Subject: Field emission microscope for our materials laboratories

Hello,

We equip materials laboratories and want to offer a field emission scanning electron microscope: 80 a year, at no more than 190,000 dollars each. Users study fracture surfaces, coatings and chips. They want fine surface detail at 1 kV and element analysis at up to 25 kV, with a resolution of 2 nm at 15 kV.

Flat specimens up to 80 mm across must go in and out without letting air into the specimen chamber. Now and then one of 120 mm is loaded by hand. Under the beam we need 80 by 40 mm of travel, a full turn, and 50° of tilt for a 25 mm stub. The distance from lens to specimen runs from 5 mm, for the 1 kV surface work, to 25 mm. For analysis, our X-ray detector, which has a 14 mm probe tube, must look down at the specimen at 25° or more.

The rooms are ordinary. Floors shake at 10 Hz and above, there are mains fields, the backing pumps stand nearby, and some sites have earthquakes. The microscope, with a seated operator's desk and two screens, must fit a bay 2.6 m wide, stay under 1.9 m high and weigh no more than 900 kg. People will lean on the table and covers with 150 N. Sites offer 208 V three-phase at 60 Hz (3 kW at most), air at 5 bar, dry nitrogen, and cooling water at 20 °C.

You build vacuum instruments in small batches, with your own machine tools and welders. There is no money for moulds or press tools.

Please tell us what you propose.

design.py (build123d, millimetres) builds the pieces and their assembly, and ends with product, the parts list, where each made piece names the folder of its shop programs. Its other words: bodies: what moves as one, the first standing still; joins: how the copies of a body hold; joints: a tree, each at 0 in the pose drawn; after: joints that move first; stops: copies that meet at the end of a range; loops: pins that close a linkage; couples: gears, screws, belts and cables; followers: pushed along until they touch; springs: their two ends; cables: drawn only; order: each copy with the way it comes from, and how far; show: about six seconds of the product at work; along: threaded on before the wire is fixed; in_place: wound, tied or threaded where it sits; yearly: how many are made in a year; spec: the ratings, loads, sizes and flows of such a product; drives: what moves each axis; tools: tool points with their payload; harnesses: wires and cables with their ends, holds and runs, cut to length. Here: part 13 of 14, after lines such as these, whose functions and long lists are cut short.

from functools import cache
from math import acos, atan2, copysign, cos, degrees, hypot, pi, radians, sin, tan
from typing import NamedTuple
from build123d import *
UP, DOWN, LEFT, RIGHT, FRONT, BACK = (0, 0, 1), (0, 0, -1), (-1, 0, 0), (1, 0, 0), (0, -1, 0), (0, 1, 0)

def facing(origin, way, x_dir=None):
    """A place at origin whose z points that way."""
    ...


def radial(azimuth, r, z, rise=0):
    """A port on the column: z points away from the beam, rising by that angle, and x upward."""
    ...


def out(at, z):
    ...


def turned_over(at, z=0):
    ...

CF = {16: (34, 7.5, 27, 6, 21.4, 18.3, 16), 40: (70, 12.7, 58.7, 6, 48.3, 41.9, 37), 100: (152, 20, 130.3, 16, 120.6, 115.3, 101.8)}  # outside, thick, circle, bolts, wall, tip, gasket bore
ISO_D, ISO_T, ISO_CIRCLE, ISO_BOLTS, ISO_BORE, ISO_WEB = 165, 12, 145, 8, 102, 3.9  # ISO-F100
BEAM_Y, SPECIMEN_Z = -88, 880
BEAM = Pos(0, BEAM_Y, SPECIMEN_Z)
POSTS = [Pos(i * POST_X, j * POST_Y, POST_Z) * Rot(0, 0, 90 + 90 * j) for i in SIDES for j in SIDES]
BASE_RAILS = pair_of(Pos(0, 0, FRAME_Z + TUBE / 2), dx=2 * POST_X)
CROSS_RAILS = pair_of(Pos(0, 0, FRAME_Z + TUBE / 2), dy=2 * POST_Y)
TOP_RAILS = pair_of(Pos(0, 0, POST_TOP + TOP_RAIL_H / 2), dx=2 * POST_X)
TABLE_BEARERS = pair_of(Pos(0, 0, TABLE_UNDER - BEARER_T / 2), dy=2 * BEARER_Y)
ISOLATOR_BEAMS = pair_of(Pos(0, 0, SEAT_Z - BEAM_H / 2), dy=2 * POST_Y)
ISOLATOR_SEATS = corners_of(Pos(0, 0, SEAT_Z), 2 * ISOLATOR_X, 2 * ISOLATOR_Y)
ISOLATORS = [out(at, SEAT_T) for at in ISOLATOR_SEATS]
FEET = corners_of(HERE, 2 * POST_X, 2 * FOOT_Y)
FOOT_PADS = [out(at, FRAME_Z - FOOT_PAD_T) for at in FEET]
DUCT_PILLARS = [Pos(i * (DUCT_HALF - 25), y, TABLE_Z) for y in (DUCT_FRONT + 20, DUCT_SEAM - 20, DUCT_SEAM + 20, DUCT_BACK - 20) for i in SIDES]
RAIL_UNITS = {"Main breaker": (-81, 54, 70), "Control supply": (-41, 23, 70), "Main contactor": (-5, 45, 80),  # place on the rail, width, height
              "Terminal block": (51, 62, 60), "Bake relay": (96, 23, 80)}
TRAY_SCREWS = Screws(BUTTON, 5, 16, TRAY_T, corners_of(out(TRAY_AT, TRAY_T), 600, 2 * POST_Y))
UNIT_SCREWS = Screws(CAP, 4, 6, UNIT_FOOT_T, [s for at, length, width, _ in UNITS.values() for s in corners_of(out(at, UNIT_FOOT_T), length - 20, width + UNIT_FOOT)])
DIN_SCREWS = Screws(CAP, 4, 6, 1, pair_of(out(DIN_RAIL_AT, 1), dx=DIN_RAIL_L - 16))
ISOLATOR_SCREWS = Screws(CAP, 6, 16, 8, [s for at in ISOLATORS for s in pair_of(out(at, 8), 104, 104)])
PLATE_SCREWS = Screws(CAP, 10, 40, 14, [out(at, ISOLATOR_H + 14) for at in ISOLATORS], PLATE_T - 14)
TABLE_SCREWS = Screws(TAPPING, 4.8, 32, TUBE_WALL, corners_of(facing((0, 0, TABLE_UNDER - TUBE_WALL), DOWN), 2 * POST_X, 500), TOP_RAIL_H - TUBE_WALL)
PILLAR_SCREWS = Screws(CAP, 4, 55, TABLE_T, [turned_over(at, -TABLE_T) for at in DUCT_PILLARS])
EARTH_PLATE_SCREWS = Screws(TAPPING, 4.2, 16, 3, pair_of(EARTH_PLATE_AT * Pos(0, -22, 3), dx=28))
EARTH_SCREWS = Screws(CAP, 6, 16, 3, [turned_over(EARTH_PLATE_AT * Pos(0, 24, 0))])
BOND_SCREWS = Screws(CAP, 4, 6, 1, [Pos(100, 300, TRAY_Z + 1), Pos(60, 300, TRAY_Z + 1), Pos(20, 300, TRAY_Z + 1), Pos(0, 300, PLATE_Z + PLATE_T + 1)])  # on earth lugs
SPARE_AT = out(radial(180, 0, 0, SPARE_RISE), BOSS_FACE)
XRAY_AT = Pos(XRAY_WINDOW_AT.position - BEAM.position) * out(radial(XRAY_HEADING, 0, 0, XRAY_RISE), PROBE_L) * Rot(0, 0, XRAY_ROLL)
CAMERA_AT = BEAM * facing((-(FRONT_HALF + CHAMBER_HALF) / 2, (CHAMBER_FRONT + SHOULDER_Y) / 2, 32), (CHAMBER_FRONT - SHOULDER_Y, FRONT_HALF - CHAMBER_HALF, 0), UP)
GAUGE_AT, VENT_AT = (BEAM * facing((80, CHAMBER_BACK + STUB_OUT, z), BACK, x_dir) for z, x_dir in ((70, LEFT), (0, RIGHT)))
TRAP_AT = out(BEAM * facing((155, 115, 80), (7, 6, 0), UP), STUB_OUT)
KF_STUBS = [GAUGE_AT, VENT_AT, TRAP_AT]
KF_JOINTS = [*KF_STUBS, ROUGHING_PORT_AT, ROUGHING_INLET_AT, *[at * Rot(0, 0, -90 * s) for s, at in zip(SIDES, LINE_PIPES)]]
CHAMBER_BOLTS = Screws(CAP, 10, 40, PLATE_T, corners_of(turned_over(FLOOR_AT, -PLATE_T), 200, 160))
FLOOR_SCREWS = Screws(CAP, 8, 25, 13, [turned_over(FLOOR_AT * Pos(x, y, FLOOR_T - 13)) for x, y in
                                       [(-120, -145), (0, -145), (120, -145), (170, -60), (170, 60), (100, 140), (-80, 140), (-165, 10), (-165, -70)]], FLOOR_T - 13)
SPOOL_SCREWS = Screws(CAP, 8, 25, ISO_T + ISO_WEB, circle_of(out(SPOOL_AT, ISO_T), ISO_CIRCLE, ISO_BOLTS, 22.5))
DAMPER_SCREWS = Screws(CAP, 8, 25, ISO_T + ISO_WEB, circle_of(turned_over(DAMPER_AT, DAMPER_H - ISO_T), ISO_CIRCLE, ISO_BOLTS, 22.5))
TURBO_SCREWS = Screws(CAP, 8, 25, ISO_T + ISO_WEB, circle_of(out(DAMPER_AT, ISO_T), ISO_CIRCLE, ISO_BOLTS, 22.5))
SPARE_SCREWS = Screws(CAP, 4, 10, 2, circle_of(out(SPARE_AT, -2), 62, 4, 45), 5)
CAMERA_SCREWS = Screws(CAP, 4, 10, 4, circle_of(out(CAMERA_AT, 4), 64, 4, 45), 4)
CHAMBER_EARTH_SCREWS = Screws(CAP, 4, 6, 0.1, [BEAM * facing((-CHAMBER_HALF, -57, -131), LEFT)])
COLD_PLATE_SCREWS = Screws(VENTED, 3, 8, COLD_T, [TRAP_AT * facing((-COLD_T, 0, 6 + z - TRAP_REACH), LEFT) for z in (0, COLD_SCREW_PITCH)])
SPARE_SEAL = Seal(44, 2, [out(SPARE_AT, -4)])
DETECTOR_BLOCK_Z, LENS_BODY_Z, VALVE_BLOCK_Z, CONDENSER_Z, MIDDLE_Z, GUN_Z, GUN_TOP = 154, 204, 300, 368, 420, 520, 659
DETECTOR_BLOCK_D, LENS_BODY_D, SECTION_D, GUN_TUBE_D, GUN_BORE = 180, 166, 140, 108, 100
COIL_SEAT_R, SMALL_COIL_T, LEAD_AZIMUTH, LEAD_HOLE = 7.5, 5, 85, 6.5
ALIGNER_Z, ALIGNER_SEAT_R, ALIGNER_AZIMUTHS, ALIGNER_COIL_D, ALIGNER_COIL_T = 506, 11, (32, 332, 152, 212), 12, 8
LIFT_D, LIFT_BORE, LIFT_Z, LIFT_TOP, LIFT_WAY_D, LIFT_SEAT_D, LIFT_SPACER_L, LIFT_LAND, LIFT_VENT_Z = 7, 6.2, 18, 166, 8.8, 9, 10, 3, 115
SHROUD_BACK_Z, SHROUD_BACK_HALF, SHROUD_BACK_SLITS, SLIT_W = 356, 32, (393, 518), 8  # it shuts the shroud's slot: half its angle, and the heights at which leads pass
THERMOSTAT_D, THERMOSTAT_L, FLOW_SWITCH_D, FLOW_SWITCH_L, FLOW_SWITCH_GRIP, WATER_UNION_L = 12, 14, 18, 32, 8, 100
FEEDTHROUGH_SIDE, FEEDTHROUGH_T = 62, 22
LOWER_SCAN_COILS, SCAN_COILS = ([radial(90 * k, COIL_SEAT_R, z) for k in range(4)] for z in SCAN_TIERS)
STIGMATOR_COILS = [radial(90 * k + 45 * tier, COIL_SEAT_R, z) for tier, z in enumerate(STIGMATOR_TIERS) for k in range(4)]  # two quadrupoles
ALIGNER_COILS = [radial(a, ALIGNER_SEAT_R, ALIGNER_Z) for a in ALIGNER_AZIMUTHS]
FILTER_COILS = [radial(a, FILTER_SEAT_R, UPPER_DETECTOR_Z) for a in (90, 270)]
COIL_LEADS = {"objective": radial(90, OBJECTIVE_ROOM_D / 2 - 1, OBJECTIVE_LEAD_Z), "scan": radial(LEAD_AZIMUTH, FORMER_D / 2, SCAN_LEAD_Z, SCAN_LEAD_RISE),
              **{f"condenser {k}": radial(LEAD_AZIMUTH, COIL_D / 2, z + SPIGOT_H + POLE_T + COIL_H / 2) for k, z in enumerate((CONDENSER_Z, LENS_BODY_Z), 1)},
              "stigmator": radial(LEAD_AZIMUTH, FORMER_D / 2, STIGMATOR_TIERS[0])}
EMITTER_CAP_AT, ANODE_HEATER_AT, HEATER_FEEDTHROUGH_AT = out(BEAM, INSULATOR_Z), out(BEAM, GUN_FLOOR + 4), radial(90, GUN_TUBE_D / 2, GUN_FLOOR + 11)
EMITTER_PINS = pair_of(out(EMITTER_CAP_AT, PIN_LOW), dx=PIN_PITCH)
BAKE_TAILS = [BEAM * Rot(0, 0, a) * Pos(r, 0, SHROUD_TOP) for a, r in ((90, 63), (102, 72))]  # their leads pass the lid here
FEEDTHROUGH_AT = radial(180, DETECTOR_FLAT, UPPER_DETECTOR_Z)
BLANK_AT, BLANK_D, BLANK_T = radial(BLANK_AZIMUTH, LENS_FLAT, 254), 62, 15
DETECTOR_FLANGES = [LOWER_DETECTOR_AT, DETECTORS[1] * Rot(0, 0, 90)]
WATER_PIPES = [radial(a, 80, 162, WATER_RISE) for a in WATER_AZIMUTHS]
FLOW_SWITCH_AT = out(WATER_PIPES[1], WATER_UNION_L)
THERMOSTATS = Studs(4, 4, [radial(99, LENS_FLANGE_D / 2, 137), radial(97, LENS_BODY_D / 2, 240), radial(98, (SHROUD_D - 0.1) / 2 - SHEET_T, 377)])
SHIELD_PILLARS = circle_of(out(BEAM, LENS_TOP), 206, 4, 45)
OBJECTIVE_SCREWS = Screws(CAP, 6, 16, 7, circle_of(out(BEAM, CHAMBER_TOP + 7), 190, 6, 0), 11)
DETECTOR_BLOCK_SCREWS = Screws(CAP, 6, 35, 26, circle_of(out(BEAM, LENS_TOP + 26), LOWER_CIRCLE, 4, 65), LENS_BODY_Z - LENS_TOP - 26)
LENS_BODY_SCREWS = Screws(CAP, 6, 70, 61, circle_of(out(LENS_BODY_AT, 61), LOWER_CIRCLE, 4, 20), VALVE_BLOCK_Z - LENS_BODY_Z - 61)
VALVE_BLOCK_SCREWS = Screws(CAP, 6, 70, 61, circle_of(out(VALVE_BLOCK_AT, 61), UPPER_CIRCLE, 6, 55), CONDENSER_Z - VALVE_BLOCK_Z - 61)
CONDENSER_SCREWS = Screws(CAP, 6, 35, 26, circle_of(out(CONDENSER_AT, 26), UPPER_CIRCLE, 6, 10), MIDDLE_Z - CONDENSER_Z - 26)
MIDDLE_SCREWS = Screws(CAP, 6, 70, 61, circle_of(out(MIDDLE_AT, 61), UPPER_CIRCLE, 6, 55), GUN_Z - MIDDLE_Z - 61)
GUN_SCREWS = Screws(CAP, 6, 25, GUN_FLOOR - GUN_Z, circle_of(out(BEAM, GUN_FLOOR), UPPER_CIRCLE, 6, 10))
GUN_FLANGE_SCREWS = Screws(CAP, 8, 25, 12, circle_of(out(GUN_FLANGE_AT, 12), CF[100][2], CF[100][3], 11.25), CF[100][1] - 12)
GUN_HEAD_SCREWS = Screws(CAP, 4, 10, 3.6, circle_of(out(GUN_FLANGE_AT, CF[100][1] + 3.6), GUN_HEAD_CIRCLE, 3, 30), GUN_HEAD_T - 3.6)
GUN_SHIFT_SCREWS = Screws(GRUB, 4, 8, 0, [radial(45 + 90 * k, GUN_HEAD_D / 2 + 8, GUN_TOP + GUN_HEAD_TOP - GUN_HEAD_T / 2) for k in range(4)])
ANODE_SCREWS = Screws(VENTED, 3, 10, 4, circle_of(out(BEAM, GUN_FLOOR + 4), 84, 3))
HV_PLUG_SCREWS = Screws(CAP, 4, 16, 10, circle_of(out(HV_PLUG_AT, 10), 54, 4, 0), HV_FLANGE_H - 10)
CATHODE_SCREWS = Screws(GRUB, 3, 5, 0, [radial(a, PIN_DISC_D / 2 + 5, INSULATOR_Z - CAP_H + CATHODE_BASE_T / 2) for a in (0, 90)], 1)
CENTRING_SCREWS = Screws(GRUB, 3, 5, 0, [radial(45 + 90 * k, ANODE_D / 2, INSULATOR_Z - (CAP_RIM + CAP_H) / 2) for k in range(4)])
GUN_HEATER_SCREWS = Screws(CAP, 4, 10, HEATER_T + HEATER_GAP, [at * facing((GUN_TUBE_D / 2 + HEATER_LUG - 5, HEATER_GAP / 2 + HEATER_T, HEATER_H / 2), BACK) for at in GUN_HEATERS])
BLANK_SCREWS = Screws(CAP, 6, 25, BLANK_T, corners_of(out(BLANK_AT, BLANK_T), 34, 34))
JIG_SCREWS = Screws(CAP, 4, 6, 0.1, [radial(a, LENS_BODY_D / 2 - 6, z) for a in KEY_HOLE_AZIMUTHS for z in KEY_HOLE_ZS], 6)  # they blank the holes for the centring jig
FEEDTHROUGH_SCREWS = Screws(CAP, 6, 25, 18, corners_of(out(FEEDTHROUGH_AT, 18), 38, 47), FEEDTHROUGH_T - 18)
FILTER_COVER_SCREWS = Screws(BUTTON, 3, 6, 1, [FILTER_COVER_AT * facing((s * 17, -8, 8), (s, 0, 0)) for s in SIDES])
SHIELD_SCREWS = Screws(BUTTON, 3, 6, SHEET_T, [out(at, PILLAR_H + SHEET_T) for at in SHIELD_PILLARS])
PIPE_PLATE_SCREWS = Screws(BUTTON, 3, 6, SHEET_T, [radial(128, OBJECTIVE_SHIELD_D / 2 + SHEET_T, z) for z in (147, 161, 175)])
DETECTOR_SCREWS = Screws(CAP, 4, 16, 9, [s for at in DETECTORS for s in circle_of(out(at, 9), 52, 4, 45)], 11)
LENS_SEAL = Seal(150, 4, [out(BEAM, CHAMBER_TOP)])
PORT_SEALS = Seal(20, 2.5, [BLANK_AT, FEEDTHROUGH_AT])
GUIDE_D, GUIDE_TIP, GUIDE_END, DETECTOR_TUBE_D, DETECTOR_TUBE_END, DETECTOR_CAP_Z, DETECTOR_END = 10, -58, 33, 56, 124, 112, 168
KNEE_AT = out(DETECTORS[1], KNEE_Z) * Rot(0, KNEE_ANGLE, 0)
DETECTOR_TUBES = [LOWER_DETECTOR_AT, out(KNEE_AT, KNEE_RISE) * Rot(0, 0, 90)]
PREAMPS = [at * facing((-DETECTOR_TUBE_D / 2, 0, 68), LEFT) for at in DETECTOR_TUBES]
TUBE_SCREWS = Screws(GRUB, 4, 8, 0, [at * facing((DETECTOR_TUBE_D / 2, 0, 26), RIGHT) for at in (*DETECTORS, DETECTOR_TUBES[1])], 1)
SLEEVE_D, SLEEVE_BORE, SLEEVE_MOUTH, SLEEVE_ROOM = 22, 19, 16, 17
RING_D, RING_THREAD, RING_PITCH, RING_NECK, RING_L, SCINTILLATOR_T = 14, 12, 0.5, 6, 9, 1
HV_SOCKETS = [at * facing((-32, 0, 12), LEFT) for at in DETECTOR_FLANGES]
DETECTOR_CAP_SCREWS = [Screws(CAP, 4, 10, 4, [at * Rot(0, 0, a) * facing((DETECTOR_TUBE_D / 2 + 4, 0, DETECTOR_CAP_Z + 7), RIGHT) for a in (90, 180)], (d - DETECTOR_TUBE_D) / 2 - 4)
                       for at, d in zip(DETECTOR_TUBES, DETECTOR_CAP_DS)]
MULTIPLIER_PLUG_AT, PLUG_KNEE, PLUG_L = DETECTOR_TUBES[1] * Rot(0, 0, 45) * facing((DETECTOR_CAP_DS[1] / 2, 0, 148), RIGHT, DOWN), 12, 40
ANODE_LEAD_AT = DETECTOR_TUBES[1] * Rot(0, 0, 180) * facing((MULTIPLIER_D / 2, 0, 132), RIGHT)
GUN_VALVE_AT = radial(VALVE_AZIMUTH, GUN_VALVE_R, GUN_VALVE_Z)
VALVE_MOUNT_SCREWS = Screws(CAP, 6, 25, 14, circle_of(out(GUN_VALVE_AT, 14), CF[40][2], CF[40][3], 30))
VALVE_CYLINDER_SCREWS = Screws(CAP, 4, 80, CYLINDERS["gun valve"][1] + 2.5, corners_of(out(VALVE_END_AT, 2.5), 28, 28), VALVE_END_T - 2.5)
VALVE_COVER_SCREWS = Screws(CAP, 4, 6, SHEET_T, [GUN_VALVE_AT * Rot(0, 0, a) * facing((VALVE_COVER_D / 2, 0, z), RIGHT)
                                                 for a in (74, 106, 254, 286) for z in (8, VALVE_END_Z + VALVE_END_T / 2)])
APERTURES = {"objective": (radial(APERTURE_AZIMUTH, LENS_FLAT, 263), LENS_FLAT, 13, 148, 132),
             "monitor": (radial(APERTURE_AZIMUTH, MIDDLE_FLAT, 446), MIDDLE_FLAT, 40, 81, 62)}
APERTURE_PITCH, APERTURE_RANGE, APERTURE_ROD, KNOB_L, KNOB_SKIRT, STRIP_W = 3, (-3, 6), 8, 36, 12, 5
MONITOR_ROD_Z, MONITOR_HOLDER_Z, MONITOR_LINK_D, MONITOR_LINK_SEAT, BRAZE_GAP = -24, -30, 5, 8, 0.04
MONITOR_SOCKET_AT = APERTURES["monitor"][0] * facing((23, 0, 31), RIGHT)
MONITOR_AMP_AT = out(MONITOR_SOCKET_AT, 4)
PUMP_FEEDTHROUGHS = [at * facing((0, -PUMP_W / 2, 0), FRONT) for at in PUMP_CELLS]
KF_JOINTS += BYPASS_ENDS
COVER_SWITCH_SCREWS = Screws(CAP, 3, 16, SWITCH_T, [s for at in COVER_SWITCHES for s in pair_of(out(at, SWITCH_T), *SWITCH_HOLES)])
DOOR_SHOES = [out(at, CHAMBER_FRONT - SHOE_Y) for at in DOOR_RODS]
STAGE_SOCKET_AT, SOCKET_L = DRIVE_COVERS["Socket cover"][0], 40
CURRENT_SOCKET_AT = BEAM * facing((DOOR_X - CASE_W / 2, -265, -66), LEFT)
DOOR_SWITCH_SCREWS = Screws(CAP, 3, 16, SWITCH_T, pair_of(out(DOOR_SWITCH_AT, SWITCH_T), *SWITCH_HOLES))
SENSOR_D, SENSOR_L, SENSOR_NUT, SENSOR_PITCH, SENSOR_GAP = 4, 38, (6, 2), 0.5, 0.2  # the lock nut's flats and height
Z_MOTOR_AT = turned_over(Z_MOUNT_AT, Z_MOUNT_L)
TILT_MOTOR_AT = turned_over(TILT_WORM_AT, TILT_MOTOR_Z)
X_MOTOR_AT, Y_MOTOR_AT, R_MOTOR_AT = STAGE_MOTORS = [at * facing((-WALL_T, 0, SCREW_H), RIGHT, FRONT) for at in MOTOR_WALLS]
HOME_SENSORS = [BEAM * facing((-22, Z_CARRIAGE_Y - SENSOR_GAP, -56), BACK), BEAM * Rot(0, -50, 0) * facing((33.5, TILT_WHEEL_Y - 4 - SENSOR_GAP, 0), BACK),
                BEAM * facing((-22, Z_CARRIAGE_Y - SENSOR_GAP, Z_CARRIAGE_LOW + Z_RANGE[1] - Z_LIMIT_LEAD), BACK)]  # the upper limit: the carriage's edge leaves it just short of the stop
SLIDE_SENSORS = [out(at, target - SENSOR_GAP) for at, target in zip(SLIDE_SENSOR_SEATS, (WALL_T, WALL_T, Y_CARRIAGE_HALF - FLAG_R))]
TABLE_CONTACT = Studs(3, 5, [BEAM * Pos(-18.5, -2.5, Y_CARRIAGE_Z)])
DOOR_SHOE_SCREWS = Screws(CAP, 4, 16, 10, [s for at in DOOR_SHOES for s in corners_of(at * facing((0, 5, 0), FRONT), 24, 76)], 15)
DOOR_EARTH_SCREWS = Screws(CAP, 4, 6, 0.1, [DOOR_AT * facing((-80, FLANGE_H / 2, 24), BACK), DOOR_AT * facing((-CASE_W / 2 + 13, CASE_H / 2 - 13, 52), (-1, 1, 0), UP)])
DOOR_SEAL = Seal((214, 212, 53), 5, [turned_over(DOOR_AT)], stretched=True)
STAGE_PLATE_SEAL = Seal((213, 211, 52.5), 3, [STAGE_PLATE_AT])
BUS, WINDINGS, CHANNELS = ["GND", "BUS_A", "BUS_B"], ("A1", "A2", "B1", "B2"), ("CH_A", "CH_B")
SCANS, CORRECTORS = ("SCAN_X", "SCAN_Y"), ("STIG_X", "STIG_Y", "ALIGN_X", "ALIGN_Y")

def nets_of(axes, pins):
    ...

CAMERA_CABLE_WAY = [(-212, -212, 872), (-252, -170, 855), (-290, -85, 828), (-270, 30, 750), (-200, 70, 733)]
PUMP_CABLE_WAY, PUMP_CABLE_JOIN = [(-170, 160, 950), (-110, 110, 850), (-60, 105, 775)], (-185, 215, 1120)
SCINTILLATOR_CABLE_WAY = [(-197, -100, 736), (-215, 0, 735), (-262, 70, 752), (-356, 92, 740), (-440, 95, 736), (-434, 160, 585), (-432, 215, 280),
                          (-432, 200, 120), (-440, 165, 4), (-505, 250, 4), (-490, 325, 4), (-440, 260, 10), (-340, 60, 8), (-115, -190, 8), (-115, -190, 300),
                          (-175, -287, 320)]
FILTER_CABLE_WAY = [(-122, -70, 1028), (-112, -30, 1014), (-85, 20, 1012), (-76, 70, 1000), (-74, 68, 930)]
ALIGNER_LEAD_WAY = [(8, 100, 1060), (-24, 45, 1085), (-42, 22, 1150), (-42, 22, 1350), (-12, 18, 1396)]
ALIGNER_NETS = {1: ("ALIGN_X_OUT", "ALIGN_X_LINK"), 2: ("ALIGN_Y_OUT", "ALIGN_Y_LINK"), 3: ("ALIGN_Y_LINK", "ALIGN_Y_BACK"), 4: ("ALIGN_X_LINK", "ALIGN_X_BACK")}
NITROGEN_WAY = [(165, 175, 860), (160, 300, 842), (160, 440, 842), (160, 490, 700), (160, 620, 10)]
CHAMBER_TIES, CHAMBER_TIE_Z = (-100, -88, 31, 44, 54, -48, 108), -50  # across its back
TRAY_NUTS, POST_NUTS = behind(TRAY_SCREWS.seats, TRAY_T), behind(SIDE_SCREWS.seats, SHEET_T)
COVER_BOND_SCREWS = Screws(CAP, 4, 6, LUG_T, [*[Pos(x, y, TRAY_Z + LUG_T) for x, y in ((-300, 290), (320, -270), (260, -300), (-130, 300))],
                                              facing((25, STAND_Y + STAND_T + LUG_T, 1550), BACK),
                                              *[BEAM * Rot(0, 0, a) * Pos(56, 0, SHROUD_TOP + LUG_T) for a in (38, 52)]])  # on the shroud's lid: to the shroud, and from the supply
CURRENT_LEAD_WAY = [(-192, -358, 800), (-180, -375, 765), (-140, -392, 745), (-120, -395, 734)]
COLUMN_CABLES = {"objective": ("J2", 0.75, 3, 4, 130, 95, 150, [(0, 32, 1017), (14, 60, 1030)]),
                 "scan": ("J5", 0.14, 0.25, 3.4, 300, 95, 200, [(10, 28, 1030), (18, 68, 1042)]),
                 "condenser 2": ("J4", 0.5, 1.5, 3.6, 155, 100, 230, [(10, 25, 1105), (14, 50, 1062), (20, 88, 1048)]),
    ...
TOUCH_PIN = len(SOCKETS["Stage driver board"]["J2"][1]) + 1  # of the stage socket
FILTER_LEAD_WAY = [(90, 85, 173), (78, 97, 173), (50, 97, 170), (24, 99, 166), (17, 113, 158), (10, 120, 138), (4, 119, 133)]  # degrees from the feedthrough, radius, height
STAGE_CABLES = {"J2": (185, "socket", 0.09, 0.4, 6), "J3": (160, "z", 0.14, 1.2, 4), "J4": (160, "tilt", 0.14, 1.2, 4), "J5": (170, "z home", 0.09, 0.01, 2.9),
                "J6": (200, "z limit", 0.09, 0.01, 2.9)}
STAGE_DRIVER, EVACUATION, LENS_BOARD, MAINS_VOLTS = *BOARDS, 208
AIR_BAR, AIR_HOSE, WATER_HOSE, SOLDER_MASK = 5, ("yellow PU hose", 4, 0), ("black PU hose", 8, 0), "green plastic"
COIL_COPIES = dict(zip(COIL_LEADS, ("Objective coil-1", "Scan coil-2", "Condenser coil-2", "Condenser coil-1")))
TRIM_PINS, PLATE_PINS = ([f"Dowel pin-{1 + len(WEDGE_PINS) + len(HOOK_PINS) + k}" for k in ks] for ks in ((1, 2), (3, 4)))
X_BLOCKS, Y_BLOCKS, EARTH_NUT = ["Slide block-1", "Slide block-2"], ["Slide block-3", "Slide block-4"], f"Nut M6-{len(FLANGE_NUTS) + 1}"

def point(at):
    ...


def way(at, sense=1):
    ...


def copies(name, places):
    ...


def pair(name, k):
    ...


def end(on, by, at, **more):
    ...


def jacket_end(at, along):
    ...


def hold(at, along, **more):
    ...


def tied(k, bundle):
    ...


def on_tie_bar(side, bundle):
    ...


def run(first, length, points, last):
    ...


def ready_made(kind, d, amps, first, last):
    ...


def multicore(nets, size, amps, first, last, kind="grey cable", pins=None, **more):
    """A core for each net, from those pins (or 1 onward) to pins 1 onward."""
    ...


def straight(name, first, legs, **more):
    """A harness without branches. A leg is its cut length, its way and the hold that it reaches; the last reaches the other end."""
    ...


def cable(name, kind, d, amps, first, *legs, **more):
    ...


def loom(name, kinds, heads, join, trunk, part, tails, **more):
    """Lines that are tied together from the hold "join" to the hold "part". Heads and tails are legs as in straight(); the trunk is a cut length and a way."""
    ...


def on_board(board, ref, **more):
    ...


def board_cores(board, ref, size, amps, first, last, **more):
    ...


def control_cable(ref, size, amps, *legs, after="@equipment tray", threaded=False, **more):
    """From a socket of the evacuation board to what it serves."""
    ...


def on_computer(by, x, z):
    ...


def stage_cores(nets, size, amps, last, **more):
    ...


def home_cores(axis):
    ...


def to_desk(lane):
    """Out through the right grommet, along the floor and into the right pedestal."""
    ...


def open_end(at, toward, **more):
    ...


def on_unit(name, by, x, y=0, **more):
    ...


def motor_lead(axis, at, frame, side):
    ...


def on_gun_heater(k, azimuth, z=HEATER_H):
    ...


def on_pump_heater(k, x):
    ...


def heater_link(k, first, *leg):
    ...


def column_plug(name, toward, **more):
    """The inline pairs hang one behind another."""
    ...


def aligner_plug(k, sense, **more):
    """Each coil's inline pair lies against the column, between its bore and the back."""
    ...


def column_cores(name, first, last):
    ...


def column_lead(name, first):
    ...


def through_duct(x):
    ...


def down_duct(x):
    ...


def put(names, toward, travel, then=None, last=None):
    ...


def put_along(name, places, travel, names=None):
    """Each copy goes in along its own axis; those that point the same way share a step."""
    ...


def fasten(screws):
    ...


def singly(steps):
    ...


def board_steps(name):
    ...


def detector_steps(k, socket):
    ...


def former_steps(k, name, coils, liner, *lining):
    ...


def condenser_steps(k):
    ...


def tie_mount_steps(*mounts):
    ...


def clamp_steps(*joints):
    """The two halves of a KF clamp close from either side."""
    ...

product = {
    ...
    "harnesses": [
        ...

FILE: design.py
        cable("Multiplier anode", "black screened lead", 3, 0.001, end("Photomultiplier-2", "lead", ANODE_LEAD_AT),
              (105, [], end("Preamplifier-2", "solder", DETECTOR_TUBES[1] * Pos(-DETECTOR_TUBE_D / 2 - 62, 0, 91), fitted_in_place=True))),
        cable("Upper scintillator", "white 12 kV cable", 4, 0.001, end("Scintillator feedthrough-1", "lead", out(HV_SOCKETS[1], 1)),
              (365, [(86, -38, 1057), (67, -21, 1050), (34, 6, 1036), (24, 30, 1020), (42, 74, 1005)], tied(21, 4)),
              (1260, [*down_duct(38), (135, -60, 420), (-170, -270, 400)], on_unit("Detector supply", "push-pull", -22, fitted_in_place=True)), after="@detector 2"),
        cable("Filter", "black filter cable", 4, 0.2, end("Filter feedthrough-1", "mould", FEEDTHROUGH_AT * facing((-4, 0, FEEDTHROUGH_T + 21), LEFT)),
              (380, FILTER_CABLE_WAY, tied(23, 4)),
              (1050, [*down_duct(-48), (-125, -60, 420), (-200, -270, 400)], on_unit("Detector supply", "push-pull", 40)), after="@filter electrode"),
        cable("Scintillator", "white 12 kV cable", 4, 0.001, end("Scintillator socket-1", "mould", out(HV_SOCKETS[0], 110)),
              (2240, SCINTILLATOR_CABLE_WAY, on_unit("Detector supply", "push-pull", 70))),
        *[cable(f"Scintillator lead {k}", "white 12 kV PTFE lead", 1.2, 0.001, end(f"Scintillator ring-{k}", "weld", at * Pos(-6.5, 0, GUIDE_TIP + RING_L)),
                (63, [], end(socket, "lead", turned_over(at * Pos(-8.7, 0, 9)))), after=f"Scintillator ring-{k}")
          for k, (at, socket) in enumerate(zip(DETECTOR_FLANGES, ("Scintillator socket-1", "Scintillator feedthrough-1")), 1)],
        *[cable(f"Collector lead {k}", "white PTFE lead", 0.8, 0.001, end(f"Collector sleeve-{k}", "weld", at * Rot(0, 0, -50) * Pos(-SLEEVE_BORE / 2 + 0.5, 0, -20)),
                (33, [], end(socket, "lead", turned_over(at * Pos(-8.7, 2, 9.7)))), after=f"Collector sleeve-{k}")
          for k, (at, socket) in enumerate(zip(DETECTOR_FLANGES, ("Scintillator socket-1", "Scintillator feedthrough-1")), 1)],
        cable("Lift tube lead", "silver 3 kV lead with bare earthed braid", 1, 0.001, end("Lift tube-1", "weld", BEAM * facing((-LIFT_D / 2, 0, LIFT_TOP - 6), (-0.6, 0, 0.8), BACK)),
              (128, [(-20, BEAM_Y, 1053), *[point(FEEDTHROUGH_AT * Rot(0, 0, 90 * k) * Pos(-6, 0, 6 * k - 58)) for k in range(9)]], end("Filter feedthrough-1", "lead", turned_over(FEEDTHROUGH_AT * Pos(-4.5, 0, 0)))), after="Detector block-1"),  # its slack lies coiled in the port
        # The filter's coils lie in series; their leads run round the block, under the shield
        {"name": "Filter coils", "after": "Filter coil-2",
         "ends": {**{f"coil {k}": end(f"Filter coil-{k}", "lead", Pos(0, 0, -6.5) * out(at, SMALL_COIL_T), row=list(RIGHT), pitch=1.5, fitted_in_place=True)
                     for k, at in enumerate(FILTER_COILS, 1)},
                  "tags": end("Filter feedthrough-1", "solder", FEEDTHROUGH_AT * facing((-7, 0, FEEDTHROUGH_T + 14.5), LEFT), row=list(BACK), pitch=2, fitted_in_place=True,
                              after="@filter electrode")},
         "holds": {"clip": {**tied(31, 2), "after": "Tie mount-31"}, "fork": hold(point(FEEDTHROUGH_AT * Pos(-38, 0, FEEDTHROUGH_T + 11)), DOWN)},
         "runs": [["tags", 20, "clip", 17, "fork"],
                  *[run(f"coil {k}", 262, [point(radial(180 - side * a, r, z)) for a, r, z in FILTER_LEAD_WAY], "fork") for k, side in ((1, 1), (2, -1))]],
         "wires": [[f"FILTER_{part}", first, last, f"AWG30 PTFE {colour}", 0.2] for part, first, last, colour in (
             ("OUT", "tags.1", "coil 1.1", "yellow"), ("LINK", "coil 1.2", "coil 2.1", "grey"), ("BACK", "coil 2.2", "tags.2", "yellow"))]},
        # The signal cables to the computer lie along the floor as one, apart from its mains cable
        {"name": "Computer signals", "after": "@lens supply",
         "ends": {"board": on_board(EVACUATION, "J2"), "detectors": on_unit("Detector supply", "BNC", -85), "lens board": on_board(LENS_BOARD, "J8", fitted_in_place=True),
                  "camera": end("Chamber camera-1", "lead", CAMERA_AT * facing((-16, 0, 38), LEFT)), "link": on_computer("USB-A", -40, 77),
                  "video": on_computer("BNC", -40, 130), "picture": on_computer("USB-A", 0, 77), "ramps": on_computer("D-sub 9", 20, 130)},
         "holds": {"tray": tied(13, 8), "cabinet": hold((520, 530, 8), RIGHT), "pedestal": hold((830, 525, 8), RIGHT), "computer": hold((1660, 500, 90), (0.3, -0.9, 0.3))},
         "runs": [run("board", 462, [(40, 95, 225), (115, 200, 235), (240, 280, 200)], "tray"),
                  run("detectors", 1252, [(-300, -250, 375), (-130, -240, 375), (120, -20, 260), (200, 270, 260)], "tray"),
                  run("camera", 2005, [*CAMERA_CABLE_WAY, *through_duct(50), (150, 490, 500), (420, 520, 14)], "cabinet"),
                  run("lens board", 660, [(680, 200, 230), (650, 440, 110), (750, 510, 14)], "pedestal"),
                  {"via": [*run("tray", 555, to_desk(-10)[:2], "cabinet"), 320, "pedestal", 890, [1520, 530, 8], "computer"], "cover": "ties"},
                  ["computer", 175, "link"], ["computer", 190, "video"], ["computer", 170, "picture"], ["computer", 185, "ramps"]],
         "cables": [ready_made("grey USB cable", 4.5, 0.1, "board", "link"), ready_made("black coax", 5, 0.02, "detectors", "video"),
                    ready_made("black USB cable", 4, 0.4, "camera", "picture"), board_cores(LENS_BOARD, "J8", 0.14, 0.01, "lens board", "ramps", kind="screened cable")]},
        control_cable("J18", 0.75, 3.5, (1370, [(120, 90, 235), (250, 290, 250), *to_desk(-4)[:2], (450, 560, 10), (600, 500, 100), (660, 390, 130)], on_board(LENS_BOARD, "J1")),
                      after="@lens supply", threaded=True),
        *[column_lead(name, end(copy, "lead", out(COIL_LEADS[name], -(name == "scan")))) for name, copy in COIL_COPIES.items()],
        column_lead("monitor", end("Monitor amplifier-1", "lead", MONITOR_AMP_AT * facing((-16, 10, 41), LEFT))),
        straight("Monitor lead", end("Monitor strip holder-1", "weld", APERTURES["monitor"][0] * facing((APERTURE_ROD / 2, 0, MONITOR_HOLDER_Z - 3), (0.6, 0, 0.8), BACK)),
                 [(80, [point(APERTURES["monitor"][0] * Pos(10, 0, z)) for z in (-10, 2, 12, 22)], end("Monitor feedthrough-1", "lead", turned_over(MONITOR_SOCKET_AT, -8)))],
                 wires=[["MONITOR_STRIP", "a.1", "b.1", "AWG32 PTFE flex white", 0.001]], after="Monitor strip holder-1"),
        *[straight(f"Aligner coil {k}", end(f"Aligner coil-{k}", "lead", out(at, ALIGNER_COIL_T), row=list(UP), pitch=1.5),
                   [(90, [point(out(at, SECTION_D / 2 - ALIGNER_SEAT_R))], aligner_plug(k, -1, mates=f"Column stigmator.coil {k}"))],
                   wires=[[net, f"a.{pin}", f"b.{pin}", "AWG28 PTFE white", 0.06] for pin, net in enumerate(ALIGNER_NETS[k], 1)], after=f"Aligner coil-{k}")
          for k, at in enumerate(ALIGNER_COILS, 1)],
        # Opposite aligner coils lie in series
        {"name": "Column stigmator", "after": "@lens supply",
         "ends": {"a": end("Stigmator coil-2", "lead", out(COIL_LEADS["stigmator"], -1)), "b": column_plug("stigmator", UP, fitted_in_place=True, mates="Column.stigmator"),
                  **{f"coil {k}": aligner_plug(k, 1, mates=f"Aligner coil {k}.b") for k in ALIGNER_NETS},
                  "back": jacket_end(point(radial(93, SECTION_D / 2 + 10, SHROUD_BACK_SLITS[1])), FRONT)},
         "runs": [run("a", *COLUMN_CABLES["stigmator"][-2:], "b"), run("b", 530, ALIGNER_LEAD_WAY, "back"),
                  *[run("back", length, [point(radial(a, SECTION_D / 2 + 8, ALIGNER_Z + 6)) for a in past], f"coil {k}")
                    for k, (length, past) in enumerate(((58, ()), (135, (70, 45, 20)), (55, ()), (134, (110, 135, 162))), 1)]],
         "cables": [multicore(nets_of(CORRECTORS[:2], ("OUT", "BACK")), 0.09, 0.06, "b", "a", "grey PTFE cable", d=3),
                    multicore(nets_of(CORRECTORS[2:], ("OUT", "BACK")), 0.09, 0.06, "b", "back", "grey PTFE cable", range(5, 9), d=3)],
         "wires": [[f"ALIGN_{axis}_{part}", first, last, f"AWG28 PTFE {colour}", 0.06] for axis, pin, near, far, colour in (("X", 1, 1, 4, "red"), ("Y", 3, 2, 3, "blue"))
                   for part, first, last in (("OUT", f"back.{pin}", f"coil {near}.1"), ("LINK", f"coil {near}.2", f"coil {far}.1"), ("BACK", f"coil {far}.2", f"back.{pin + 1}"))]},
        {"name": "Column cooling", "after": "@lens supply",
         "ends": {"b": column_plug("cooling", UP, fitted_in_place=True, mates="Column.cooling"),
                  "guard 0": end("Flow switch-1", "lead", facing(out(FLOW_SWITCH_AT, 10).position + (FLOW_SWITCH_D / 2, 0, 0), RIGHT), pitch=2),
                  **{f"guard {k}": end(f"Lens thermostat-{k}", "lead", out(at, THERMOSTAT_L), pitch=2) for k, at in enumerate(THERMOSTATS.seats, 1)}},
         "holds": {"back": hold((2, 78, 1072), FRONT)},
         "runs": [run("back", *COLUMN_CABLES["cooling"][-2:], "b"), ["back", 30, "guard 0"], ["back", 85, "guard 1"], ["back", 95, "guard 2"],
                  run("back", 245, [(-8, 34, 1098), (-34, 18, 1150), (-34, 18, 1230)], "guard 3")],
         "wires": [[net, first, last, "AWG26 PTFE grey", 0.02] for net, first, last in (
             ("+12V", "b.1", "guard 0.1"), *[(f"GUARD{k}", f"guard {k}.2", f"guard {k + 1}.1") for k in range(3)], ("+12V_COOLED", "guard 3.2", "b.2"))]},
        # From their plugs they run as one: down the chamber's back, out under the duct covers and along the floor to the left pedestal
        {"name": "Column", "after": "@lens supply",
         "ends": {**{name: column_plug(name, DOWN, mates=f"Column {name}.b") for name in COLUMN_CABLES},
                  **{ref: on_board(LENS_BOARD, ref) for ref, *_ in COLUMN_CABLES.values()}},
         "holds": {"column": hold((31, 76, 890), DOWN), "chamber": tied(20, 11), "panel": tied(17, 11), "pedestal": hold((690, 400, 120), FRONT)},
         "runs": [*[leg for name, (ref, _, _, _, tail, head, *_) in COLUMN_CABLES.items() for leg in ([name, head, "column"], ["pedestal", tail, ref])],
                  {"via": ["column", 62, "chamber"], "cover": "grey braid"}, {"via": run("chamber", 735, [*through_duct(31), (120, 500, 700)], "panel"), "cover": "grey braid"},
                  {"via": run("panel", 1165, [(230, 540, 300), (470, 610, 12), (670, 540, 100)], "pedestal"), "cover": "grey braid"}],
         "cables": [column_cores(name, ref, name) for name, (ref, *_) in COLUMN_CABLES.items()]},
        control_cable("J16", 0.75, 2.5, (860, [(110, 100, 400), *down_duct(54)[::-1]], tied(22, 4)),
                      (660, [(53, 73, 1000), (47, 52, 1070), (44, 25, 1150), (44, 22, 1350), (25, 28, 1415)], end("Heater feedthrough-1", "mould", out(HEATER_FEEDTHROUGH_AT, 34))),
                      after="@gun chamber", kind="PTFE cable", d=4),
        # The five bake heaters lie in parallel, linked from one to the next
        cable("Bake thermocouple", "green type K thermocouple lead, glass braid", 1.2, 0.001, end("Heater socket-1", "lead", BAKE_TAILS[1] * facing((0, 3, -10), BACK)),
              (58, [], end("Gun flange-1", "weld", radial(146, CF[100][0] / 2 - 2, GUN_TOP + CF[100][1] + 0.5) * facing((0, 0, 0), (0.3, 1, 0), UP))), after="Heater socket-1"),
        heater_link(1, end("Heater socket-1", "lead", BAKE_TAILS[0] * Rot(0, 0, -33) * facing((3, 0, -11.5), RIGHT)), 153, [(4, -9, 1558), (14, -9, 1525), (32, -35, 1500)], on_gun_heater(1, 55)),
        heater_link(2, on_gun_heater(1, 20), 60, [], on_gun_heater(2, 160)),
        heater_link(3, on_gun_heater(1, 65, 0), 530, [(14, -26, 1412), (6, -3, 1398), (14, 30, 1402), (40, 70, 1440), (50, 105, 1445), (130, 135, 1470), (115, 270, 1500)], on_pump_heater(3, 6)),
        *[heater_link(7 - k, on_pump_heater(k, -6), 170, [], on_pump_heater(k - 1, 6)) for k in (3, 2)],
        cable("Nitrogen", "white PU hose", 6, 0, end("Vent valve-1", "fitting", turned_over(VENT_AT, ISO_WEB) * facing((34, 0, -39), RIGHT)),
              (1555, NITROGEN_WAY, open_end((160, 900, 3), FRONT))),  # from the room's supply, 0.2 bar
        loom("Water", [WATER_HOSE] * 2, [(205, [(-100, 108, 1080), (-92, 126, 1020)], end("Water union-1", "fitting", out(WATER_PIPES[0], WATER_UNION_L))),
                                         (210, [(-36, 152, 1086), (-52, 156, 1025)], end("Flow switch-1", "fitting", out(FLOW_SWITCH_AT, FLOW_SWITCH_L)))], hold((-70, 122, 940), DOWN),
             (1575, [(-69, 108, 800), *through_duct(-65), (-115, 490, 500), (-115, 620, 10)]), hold((-115, 820, 7), BACK),
             [(83, [], open_end((x, 900, 4), FRONT)) for x in (-122, -108)]),  # to the chiller, which stands apart
        cable("Specimen current", "black test lead", 4, 0.001, end("Current socket-1", "mould", out(CURRENT_SOCKET_AT, 44)),
              (195, CURRENT_LEAD_WAY, open_end((-150, -431, 734), (0.6, 0.8, 0), body="door"))),  # for a picoammeter
        {"name": "Ion pumps",
         "ends": {**{f"pump {k}": end(f"Pump feedthrough-{k}", "mould", out(at, 55)) for k, at in enumerate(PUMP_FEEDTHROUGHS, 1)},
                  **{f"supply {k}": on_unit("Ion pump supply", "push-pull", 25 * k) for k in (1, 2, 3)}},
         "holds": {"hood": hold(PUMP_CABLE_JOIN, DOWN), "tray": hold((-195, -70, 500), FRONT)},
         "runs": [*[[f"pump {k}", length, "hood"] for k, length in enumerate((125, 280, 435), 1)],
                  {"via": run("hood", 1010, PUMP_CABLE_WAY + down_duct(-40), "tray"), "cover": "ties"}, *[["tray", 170, f"supply {k}"] for k in (1, 2, 3)]],
         "cables": [ready_made("red 7 kV pump cable", 5, 0.02, f"supply {k}", f"pump {k}") for k in (1, 2, 3)]},
        {"name": "Stage in vacuum", "after": "Stage socket-1",
         "ends": {"socket": end("Stage socket-1", "solder", turned_over(STAGE_SOCKET_AT, -12), pitch=1.1, fitted_in_place=True), "x": motor_lead("x", X_MOTOR_AT, 8, UP),
                  "y": motor_lead("y", Y_MOTOR_AT, 8, UP), "rotation": motor_lead("rotation", R_MOTOR_AT, 8, UP),
                  **{f"{axis} home": end(f"Home sensor-{k}", "lead", turned_over(at, -SENSOR_L)) for k, (axis, at) in enumerate(zip(("x", "y", "rotation"), SLIDE_SENSORS), 2)},
                  "table": end("Table contact-1", "lead", TABLE_CONTACT.seats[0] * facing((-2.25, 0, 9), LEFT)),
                  "current": end("Current socket-1", "solder", turned_over(CURRENT_SOCKET_AT, -10))},
         "holds": {"bar": on_tie_bar(1, 5.8), "arm": tied(1, 5.8), "carriage": hold((-58, -127.6, 843), UP, tie="Motor wall-2")},
         "runs": [["socket", 37, "bar"], run("bar", 130, [(40, -315, 925), (15, -299, 930)], "arm"), run("arm", 105, [(0, -250, 850)], "x"),
                  run("arm", 275, [(-30, -275, 845), (-90, -235, 825), (-85, -160, 812)], "carriage"),
                  run("carriage", 75, [(-75, -112, 868)], "y"), run("carriage", 120, [(-60, -95, 895)], "rotation"),
                  run("arm", 130, [(-14, -250, 845)], "x home"), run("carriage", 95, [(-85, -124, 862), (-100, -118, 850)], "y home"),
                  run("carriage", 110, [(-68, -104, 885)], "rotation home"), run("carriage", 100, [(-50, -108, 880)], "table"),
                  run("arm", 250, [(-40, -285, 915), (-95, -285, 850), (-104, -330, 818)], "current")],
         "wires": [["SPECIMEN", first, "current.1", "AWG30 PTFE flex white", 0.001] for first in ("table.1", f"socket.{TOUCH_PIN}")],
         "cables": [*[stage_cores([*nets_of(axis[0].upper(), WINDINGS + CHANNELS), "+5V", "GND"], 0.06, 0.4, axis, d=2.5) for axis in ("x", "y", "rotation")],
                    home_cores("x"), home_cores("y"), home_cores("rotation")]},
        {"name": "Tilt home", "after": "Stage socket-1",
         "ends": {"socket": end("Stage socket-1", "solder", Pos(0, -5, 0) * turned_over(STAGE_SOCKET_AT, -12), pitch=1.1, fitted_in_place=True),
                  "tilt home": end("Home sensor-1", "lead", turned_over(HOME_SENSORS[1], -SENSOR_L))},
         "holds": {"bar": on_tie_bar(-1, 1.5)},
         "runs": [["socket", 37, "bar"], run("bar", 190, [(36, -342, 940), (24, -366, 962), (22, -382, 935)], "tilt home")], "cables": [home_cores("tilt")]},
        {"name": "Stage in air", "after": "Stop bar-1",
         "ends": {"socket": end("Stage socket-1", "mould", out(STAGE_SOCKET_AT, SOCKET_L)), "z": motor_lead("z", Z_MOTOR_AT, 17, RIGHT),
                  "tilt": motor_lead("tilt", TILT_MOTOR_AT, 17, RIGHT), "z home": end("Wall sensor-1", "lead", turned_over(HOME_SENSORS[0], -SENSOR_L)),
                  "z limit": end("Wall sensor-2", "lead", turned_over(HOME_SENSORS[2], -SENSOR_L)), "J7": on_board(STAGE_DRIVER, "J7", fitted_in_place=True),
                  **{ref: on_board(STAGE_DRIVER, ref, fitted_in_place=True, **({"by": "D-sub 25"} if ref == "J2" else {})) for ref in STAGE_CABLES}},
         "holds": {"plate": tied(2, 6.8), "roof": tied(3, 4), "cover": hold((180, -335, 820), DOWN), "table": tied(4, 11), "driver": hold((160, -335, 300), DOWN)},
         "runs": [run("z", 185, [(-20, -470, 808), (-20, -412, 797), (-12, -406, 776)], "plate"), run("plate", 195, [(110, -395, 800), (160, -350, 835)], "cover"),
                  run("tilt", 205, [(15, -335, 1085), (28, -330, 1010), (30, -298, 995)], "roof"), run("roof", 310, [(104, -275, 962), (108, -274, 845), (155, -315, 835)], "cover"),
                  run("socket", 90, [(176, -326, 860)], "cover"), run("cover", 400, [(185, -360, 750), (225, -420, 760), (220, -410, 810)], "table"),
                  run("z home", 135, [(-12, -432, 808), (-14, -410, 795), (-8, -406, 778)], "plate"),
                  run("z limit", 160, [(-24, -436, 826), (-18, -428, 804), (-16, -410, 795), (-10, -406, 778)], "plate"), ["driver", 205, "J7"],
                  {"via": run("table", 380, [(195, -390, 560), (175, -385, 440)], "driver"), "cover": "ties"},
                  *[["driver", length, ref] for ref, (length, *_) in STAGE_CABLES.items()]],
         "cables": [board_cores(STAGE_DRIVER, ref, size, amps, ref, load, kind="black flex cable", d=d) for ref, (_, load, size, amps, d) in STAGE_CABLES.items()]
         + [{"kind": "1x0.14 black flex cable", "d": 2.8, "from": "J7", "to": "socket", "cores": [["SPECIMEN", "1", str(TOUCH_PIN), "white", 0.001]]}]},
    ],
    "tools": [{"on": "Specimen stub-1", "at": point(BEAM), "payload_kg": 0.3}],
    "order": [
        # Cabinet frame
        put(copies("Base rail", BASE_RAILS), UP, 100),
        put(copies("Cross rail", CROSS_RAILS), UP, 100),
        put(copies("Foot pad", FOOT_PADS), DOWN, 30),
        put(copies("Frame post", POSTS), UP, 100),
        put(copies("Isolator beam", ISOLATOR_BEAMS), UP, 250),
        put(copies("Isolator seat", ISOLATOR_SEATS), UP, 150),
        put(copies("Top rail", TOP_RAILS), UP, 100),
        put(copies("Table bearer", TABLE_BEARERS), UP, 100),
        *[put([f"Rivet nut-{k}"], way(at, -1), 15) for k, at in enumerate(TRAY_NUTS + POST_NUTS, 1)],
        put(copies("Levelling foot", FEET), DOWN, 60),

        {"group": "equipment tray", "steps": [
            put(["Equipment tray-1"], UP, 50),
            put(["DIN rail-1"], UP, 350),
            *fasten(DIN_SCREWS),
            *[put([f"{name}-1"], UP, 350) for name in RAIL_UNITS],
            put(["HV tank-1", "Ion pump supply-1", "Turbo controller-1", "Power supply-1", "Detector supply-1", "Pilot valves-1", "Roughing valve-1"], UP, 350),
            *fasten(UNIT_SCREWS),
            *board_steps(STAGE_DRIVER), *board_steps(EVACUATION),
            put(BOND_SCREWS.copies[:3] + COVER_BOND_SCREWS.copies[:4], UP, 20),
            *tie_mount_steps(10, 11, 12, 13, 25, 26),
        ]},
        put(["@equipment tray"], UP, 5, then=(0, -900, 0)),
        *singly(fasten(TRAY_SCREWS)),
        put(pair("Cover switch", 1), UP, 30),
        *singly([put(COVER_SWITCH_SCREWS.copies[:4], UP, 20)]),
        put(copies("Air isolator", ISOLATORS), UP, 200),
        *fasten(ISOLATOR_SCREWS),
        put(["Floating plate-1"], UP, 100),
        *fasten(PLATE_SCREWS),
        put(BOND_SCREWS.copies[3:], UP, 20),
        *tie_mount_steps(4, 14, 15, 16, 27),
        # Table and chamber
        {"group": "table", "steps": [
            put(["Table top-1"], LEFT, 500), put(["Right table top-1"], RIGHT, 400),
            put(copies("Duct pillar", DUCT_PILLARS), UP, 50),
            *fasten(PILLAR_SCREWS),
            put(["Grommet-1"], UP, 150),
            put(["Earth plate-1"], BACK, 50),
            *fasten(EARTH_PLATE_SCREWS),
            *fasten(EARTH_SCREWS),
            put([EARTH_NUT], BACK, 30),
        ]},
        put(["@table"], UP, 100),
        *singly(fasten(TABLE_SCREWS)),
        {"group": "chamber", "steps": [
            put(["Chamber-1"], UP, 50),
            put(["Spare port boss-1"], way(SPARE_AT), 100),
            put(["Valve neck-2"], way(XRAY_AT), 100),
            *put_along("Port stub", KF_STUBS, 40),
            put(["Port stub-6"], BACK, 20),
            {"group": "chamber floor", "steps": [
                put(["Chamber floor-1"], UP, 50),
                put(["Pump spool-1"], DOWN, 50),
                put(["Roughing stub-1"], RIGHT, 30),
                put(["Floor seal-1"], UP, 20),
            ]},
            put(["@chamber floor"], DOWN, 50),
            *fasten(FLOOR_SCREWS),
        ]},
        put(["@chamber"], UP, 300),
        *tie_mount_steps(*range(18, 18 + len(CHAMBER_TIES)), 30),
        *fasten(CHAMBER_BOLTS),
        put(["Pump ring-1"], DOWN, 20),
        put(["Main valve-1"], DOWN, 20, then=(900, 0, 0)),
        *singly(fasten(SPOOL_SCREWS)),
        put(["Pump ring-2"], DOWN, 20),
        put(["Pump damper-1"], DOWN, 20, then=(900, 0, 0)),
        *singly(fasten(DAMPER_SCREWS)),
        put(["Pump ring-3"], DOWN, 20),
        put(["Turbo pump-1"], DOWN, 10, then=(0, -700, 0)),
        *singly(fasten(TURBO_SCREWS)),
        *singly(put_along("KF ring", KF_JOINTS[:5], 20)),
        put(["Cold trap-1"], way(TRAP_AT), 130),
        put(["Roughing line-1"], RIGHT, 400),
        *clamp_steps(3, 4, 5),
        put(["Cold plate-1"], DOWN, 70, then=(-50, 0, 0), last=(0, -400, 0)),
        put(COLD_PLATE_SCREWS.copies, DOWN, 70, then=(-90, 0, 0), last=(0, -400, 0)),
        *put_along("Chamber port seal", SPARE_SEAL.places, 20),
        put(["Spare port blank-1"], way(SPARE_AT), 50),
        *fasten(SPARE_SCREWS),
        put(["Chamber port seal-2"], way(CAMERA_AT), 20),
        put(["Camera flange-1"], way(CAMERA_AT), 50),
        *fasten(CAMERA_SCREWS),
        *fasten(CHAMBER_EARTH_SCREWS),
        put(["Chamber camera-1"], way(CAMERA_AT), 80),
        put(["Door switch-1"], FRONT, 30),
        *fasten(DOOR_SWITCH_SCREWS),
        # Column
        *put_along("Lens seal", LENS_SEAL.places, 20),
        {"group": "objective yoke", "steps": [put(["Objective yoke-1"], UP, 50), put(["Objective gap ring-1"], UP, 100), put(["Chamber port seal-3"], UP, 100)]},
        put(["@objective yoke"], UP, 150),
        *fasten(OBJECTIVE_SCREWS),
        {"group": "objective pole", "steps": [
            put(["Objective pole-1"], UP, 50),
            put(["Objective coil-1"], DOWN, 150),
            *former_steps(1, "Scan", {"Lower scan coil": LOWER_SCAN_COILS, "Scan coil": SCAN_COILS}, "Liner tube-1",
                          put(["Lift spacer-1"], DOWN, 20), put(["Lift spacer-2"], UP, 20), put(["Lift tube-1"], UP, 150)),
        ]},
        put(["@objective pole"], UP, 160),
        put(["Section seal-1"], UP, 20),
        {"group": "detector block", "steps": [
            put(["Detector block-1"], UP, 50),
            put(["Gallery lid-1"], DOWN, 20),
            *put_along("Filter coil", FILTER_COILS, 80),
            *put_along("Filter core", FILTER_COILS, 80),
        ]},
        put(["@detector block"], UP, 50),
        *fasten(DETECTOR_BLOCK_SCREWS),
        put(["Section seal-2"], UP, 20),
        {"group": "second condenser", "steps": [
            put(["Lens body-1"], UP, 50),
            *condenser_steps(1),
            *former_steps(2, "Stigmator", {"Stigmator coil": STIGMATOR_COILS}, "Upper liner-1"),
        ]},
        put(["@second condenser"], UP, 50),
        *fasten(LENS_BODY_SCREWS),
        *fasten(JIG_SCREWS),
        put(copies("Shield pillar", SHIELD_PILLARS), UP, 200),
        {"group": "shields", "steps": [
            put(["Objective shield-1"], UP, 50),
            put(["Column shield-1"], UP, 50),
            put(["Column band-1"], UP, 50),
        ]},
        put(["@shields"], UP, 250),
        *fasten(SHIELD_SCREWS),
        put(["Pipe plate-1"], way(PIPE_PLATE_SCREWS.seats[0]), 20),
        *fasten(PIPE_PLATE_SCREWS),
        put(["Section seal-3"], UP, 20),
        put(["Fixed aperture-1"], UP, 20),
        {"group": "valve block", "steps": [
            put(["Valve block-1"], UP, 50),
            put(["Valve seat-1"], way(GUN_VALVE_AT), 100),
            put(["Valve neck-1"], way(GUN_VALVE_AT), 50),
            put(["Port neck-1"], BACK, 50),
            put(["Seat seal-1"], way(GUN_VALVE_AT), 140),
        ]},
        put(["@valve block"], UP, 80),
        *fasten(VALVE_BLOCK_SCREWS),
        put(["Metal seal-1"], UP, 20),
        {"group": "first condenser", "steps": [
            put(["Condenser yoke-1"], UP, 50),
            *condenser_steps(2),
        ]},
        put(["@first condenser"], UP, 50),
        *fasten(CONDENSER_SCREWS),
        put(["Metal seal-2"], UP, 20),
        put(["Fixed aperture-2"], UP, 20),
        {"group": "middle chamber", "steps": [
            put(["Middle chamber-1"], UP, 50),
            put(["Port neck-2"], BACK, 50),
            *put_along("Aligner coil", ALIGNER_COILS, 70),
        ]},
        put(["@middle chamber"], UP, 50),
        *fasten(MIDDLE_SCREWS),
        put(["Metal seal-3"], UP, 20),
        # Gun
        {"group": "gun chamber", "steps": [
            put(["Gun chamber-1"], UP, 50),
            put(["Gun neck-1"], BACK, 50),
            put(["Second anode-1"], UP, 150),
            *fasten(ANODE_SCREWS),
            put(["Anode heater-1"], UP, 150),
            put(["Heater feedthrough-1"], BACK, 50),
        ]},
        put(["@gun chamber"], UP, 50),
        *singly(fasten(GUN_SCREWS)),
        put(["Gun heater-1"], BACK, 58, then=(200, 0, 0)), put(["Gun heater-2"], FRONT, 100),
        *fasten(GUN_HEATER_SCREWS),
        put(["Gun gasket-1"], UP, 20),
        {"group": "gun", "steps": [
            put(["Gun head-1"], UP, 50),
            put(["Insulator sleeve-1"], DOWN, 20),
            put(["Gun insulator-1"], DOWN, 50),
            {"group": "emitter cap", "steps": [
                put(["Emitter cap-1"], UP, 50),
                put(["Pin insulator-1"], UP, 20),
                put(copies("Emitter pin", EMITTER_PINS), UP, 30),
            ]},
            put(["@emitter cap"], DOWN, 50),
            put(["Gun bellows-1"], DOWN, 120),
            put(["Gun flange-1"], DOWN, 130),
            *fasten(GUN_HEAD_SCREWS),
            *fasten(GUN_SHIFT_SCREWS),
            put(["Emitter-1"], DOWN, 20),
            *fasten(CATHODE_SCREWS),
            put(["First anode-1"], DOWN, 60),
            *fasten(CENTRING_SCREWS),
        ]},
        put(["@gun"], UP, 150),
        *fasten(GUN_FLANGE_SCREWS),
        put(["HV plug-1"], UP, 150),
        *fasten(HV_PLUG_SCREWS),
        # Gun valve
        put(["Neck gasket-4"], way(GUN_VALVE_AT), 20),
        {"group": "gun valve", "steps": [
            put(["Valve mount-1"], UP, 50),
            put(["Valve bellows-1"], way(GUN_VALVE_AT, -1), 80),
            put(["Valve stem-1"], way(GUN_VALVE_AT, -1), 200),
        ]},
        put(["@gun valve"], way(GUN_VALVE_AT), 200),
        *fasten(VALVE_MOUNT_SCREWS),
        put(["End washer-1"], way(GUN_VALVE_AT), 40),
        put(["Valve spring-1"], way(GUN_VALVE_AT), 40),
        put(["Valve cylinder-1", "Valve cylinder rod-1"], way(GUN_VALVE_AT), 60),
        put(["Valve end disc-1"], way(GUN_VALVE_AT), 50),
        *fasten(VALVE_CYLINDER_SCREWS),
        put(["Air fitting-1", "Air fitting-2"], UP, 50),
        put(["Valve cover-1"], UP, 80),
        put(["Valve cover-2"], DOWN, 50),
        *fasten(VALVE_COVER_SCREWS),
        # Ports and detectors
        *put_along("Port seal", PORT_SEALS.places, 60),
        put(["Column blank-1"], way(BLANK_AT), 60),
        *fasten(BLANK_SCREWS),
        put(["Filter flange-1"], LEFT, 14, then=(0, 0, 45), last=(-250, 0, 0)),
        *fasten(FEEDTHROUGH_SCREWS),
        *tie_mount_steps(31),
        {"group": "filter electrode", "steps": [
            put(["Filter feedthrough-1"], UP, 50),
            put(["Filter electrode-1"], RIGHT, 30),
        ]},
        put(["@filter electrode"], LEFT, 250),
        put(["Filter cover-1"], LEFT, 80),
        *fasten(FILTER_COVER_SCREWS),
        *put_along("Water washer", WATER_PIPES, 60),
        *put_along("Water union", WATER_PIPES, 60),
        *put_along("Lens thermostat", THERMOSTATS.seats[:2], 30),
        *detector_steps(1, "Scintillator socket-1"), *detector_steps(2, "Scintillator feedthrough-1"),
        *fasten(DETECTOR_SCREWS),
        put(["Detector elbow-1"], RIGHT, 100),
        put(["Light bend-1"], way(KNEE_AT), 100),
        *put_along("Detector tube", DETECTOR_TUBES, 150),
        *singly(fasten(TUBE_SCREWS)),
        *put_along("Photomultiplier", DETECTOR_TUBES, 110),
        *put_along("Multiplier spring", DETECTOR_TUBES, 30),
        *put_along(None, DETECTOR_TUBES, 60, ["Detector cap-1", "Upper detector cap-1"]),
        *[step for screws in DETECTOR_CAP_SCREWS for step in fasten(screws)],
        put(["Multiplier plug-1"], way(MULTIPLIER_PLUG_AT), 20),
        *put_along("Preamplifier", PREAMPS, 20),
        # Stage
        {"group": "door", "steps": [
            put(["Stage case-1"], UP, 50),
            put(copies("Door shoe", DOOR_SHOES), DOWN, 30),
            *fasten(DOOR_SHOE_SCREWS),
            *fasten(DOOR_EARTH_SCREWS),
            *put_along("Door seal", DOOR_SEAL.places, 20),
            *put_along("Stage plate seal", STAGE_PLATE_SEAL.places, 20),
            put(["Column seal-1"], UP, 30),
            put(PLATE_PINS, FRONT, 15),
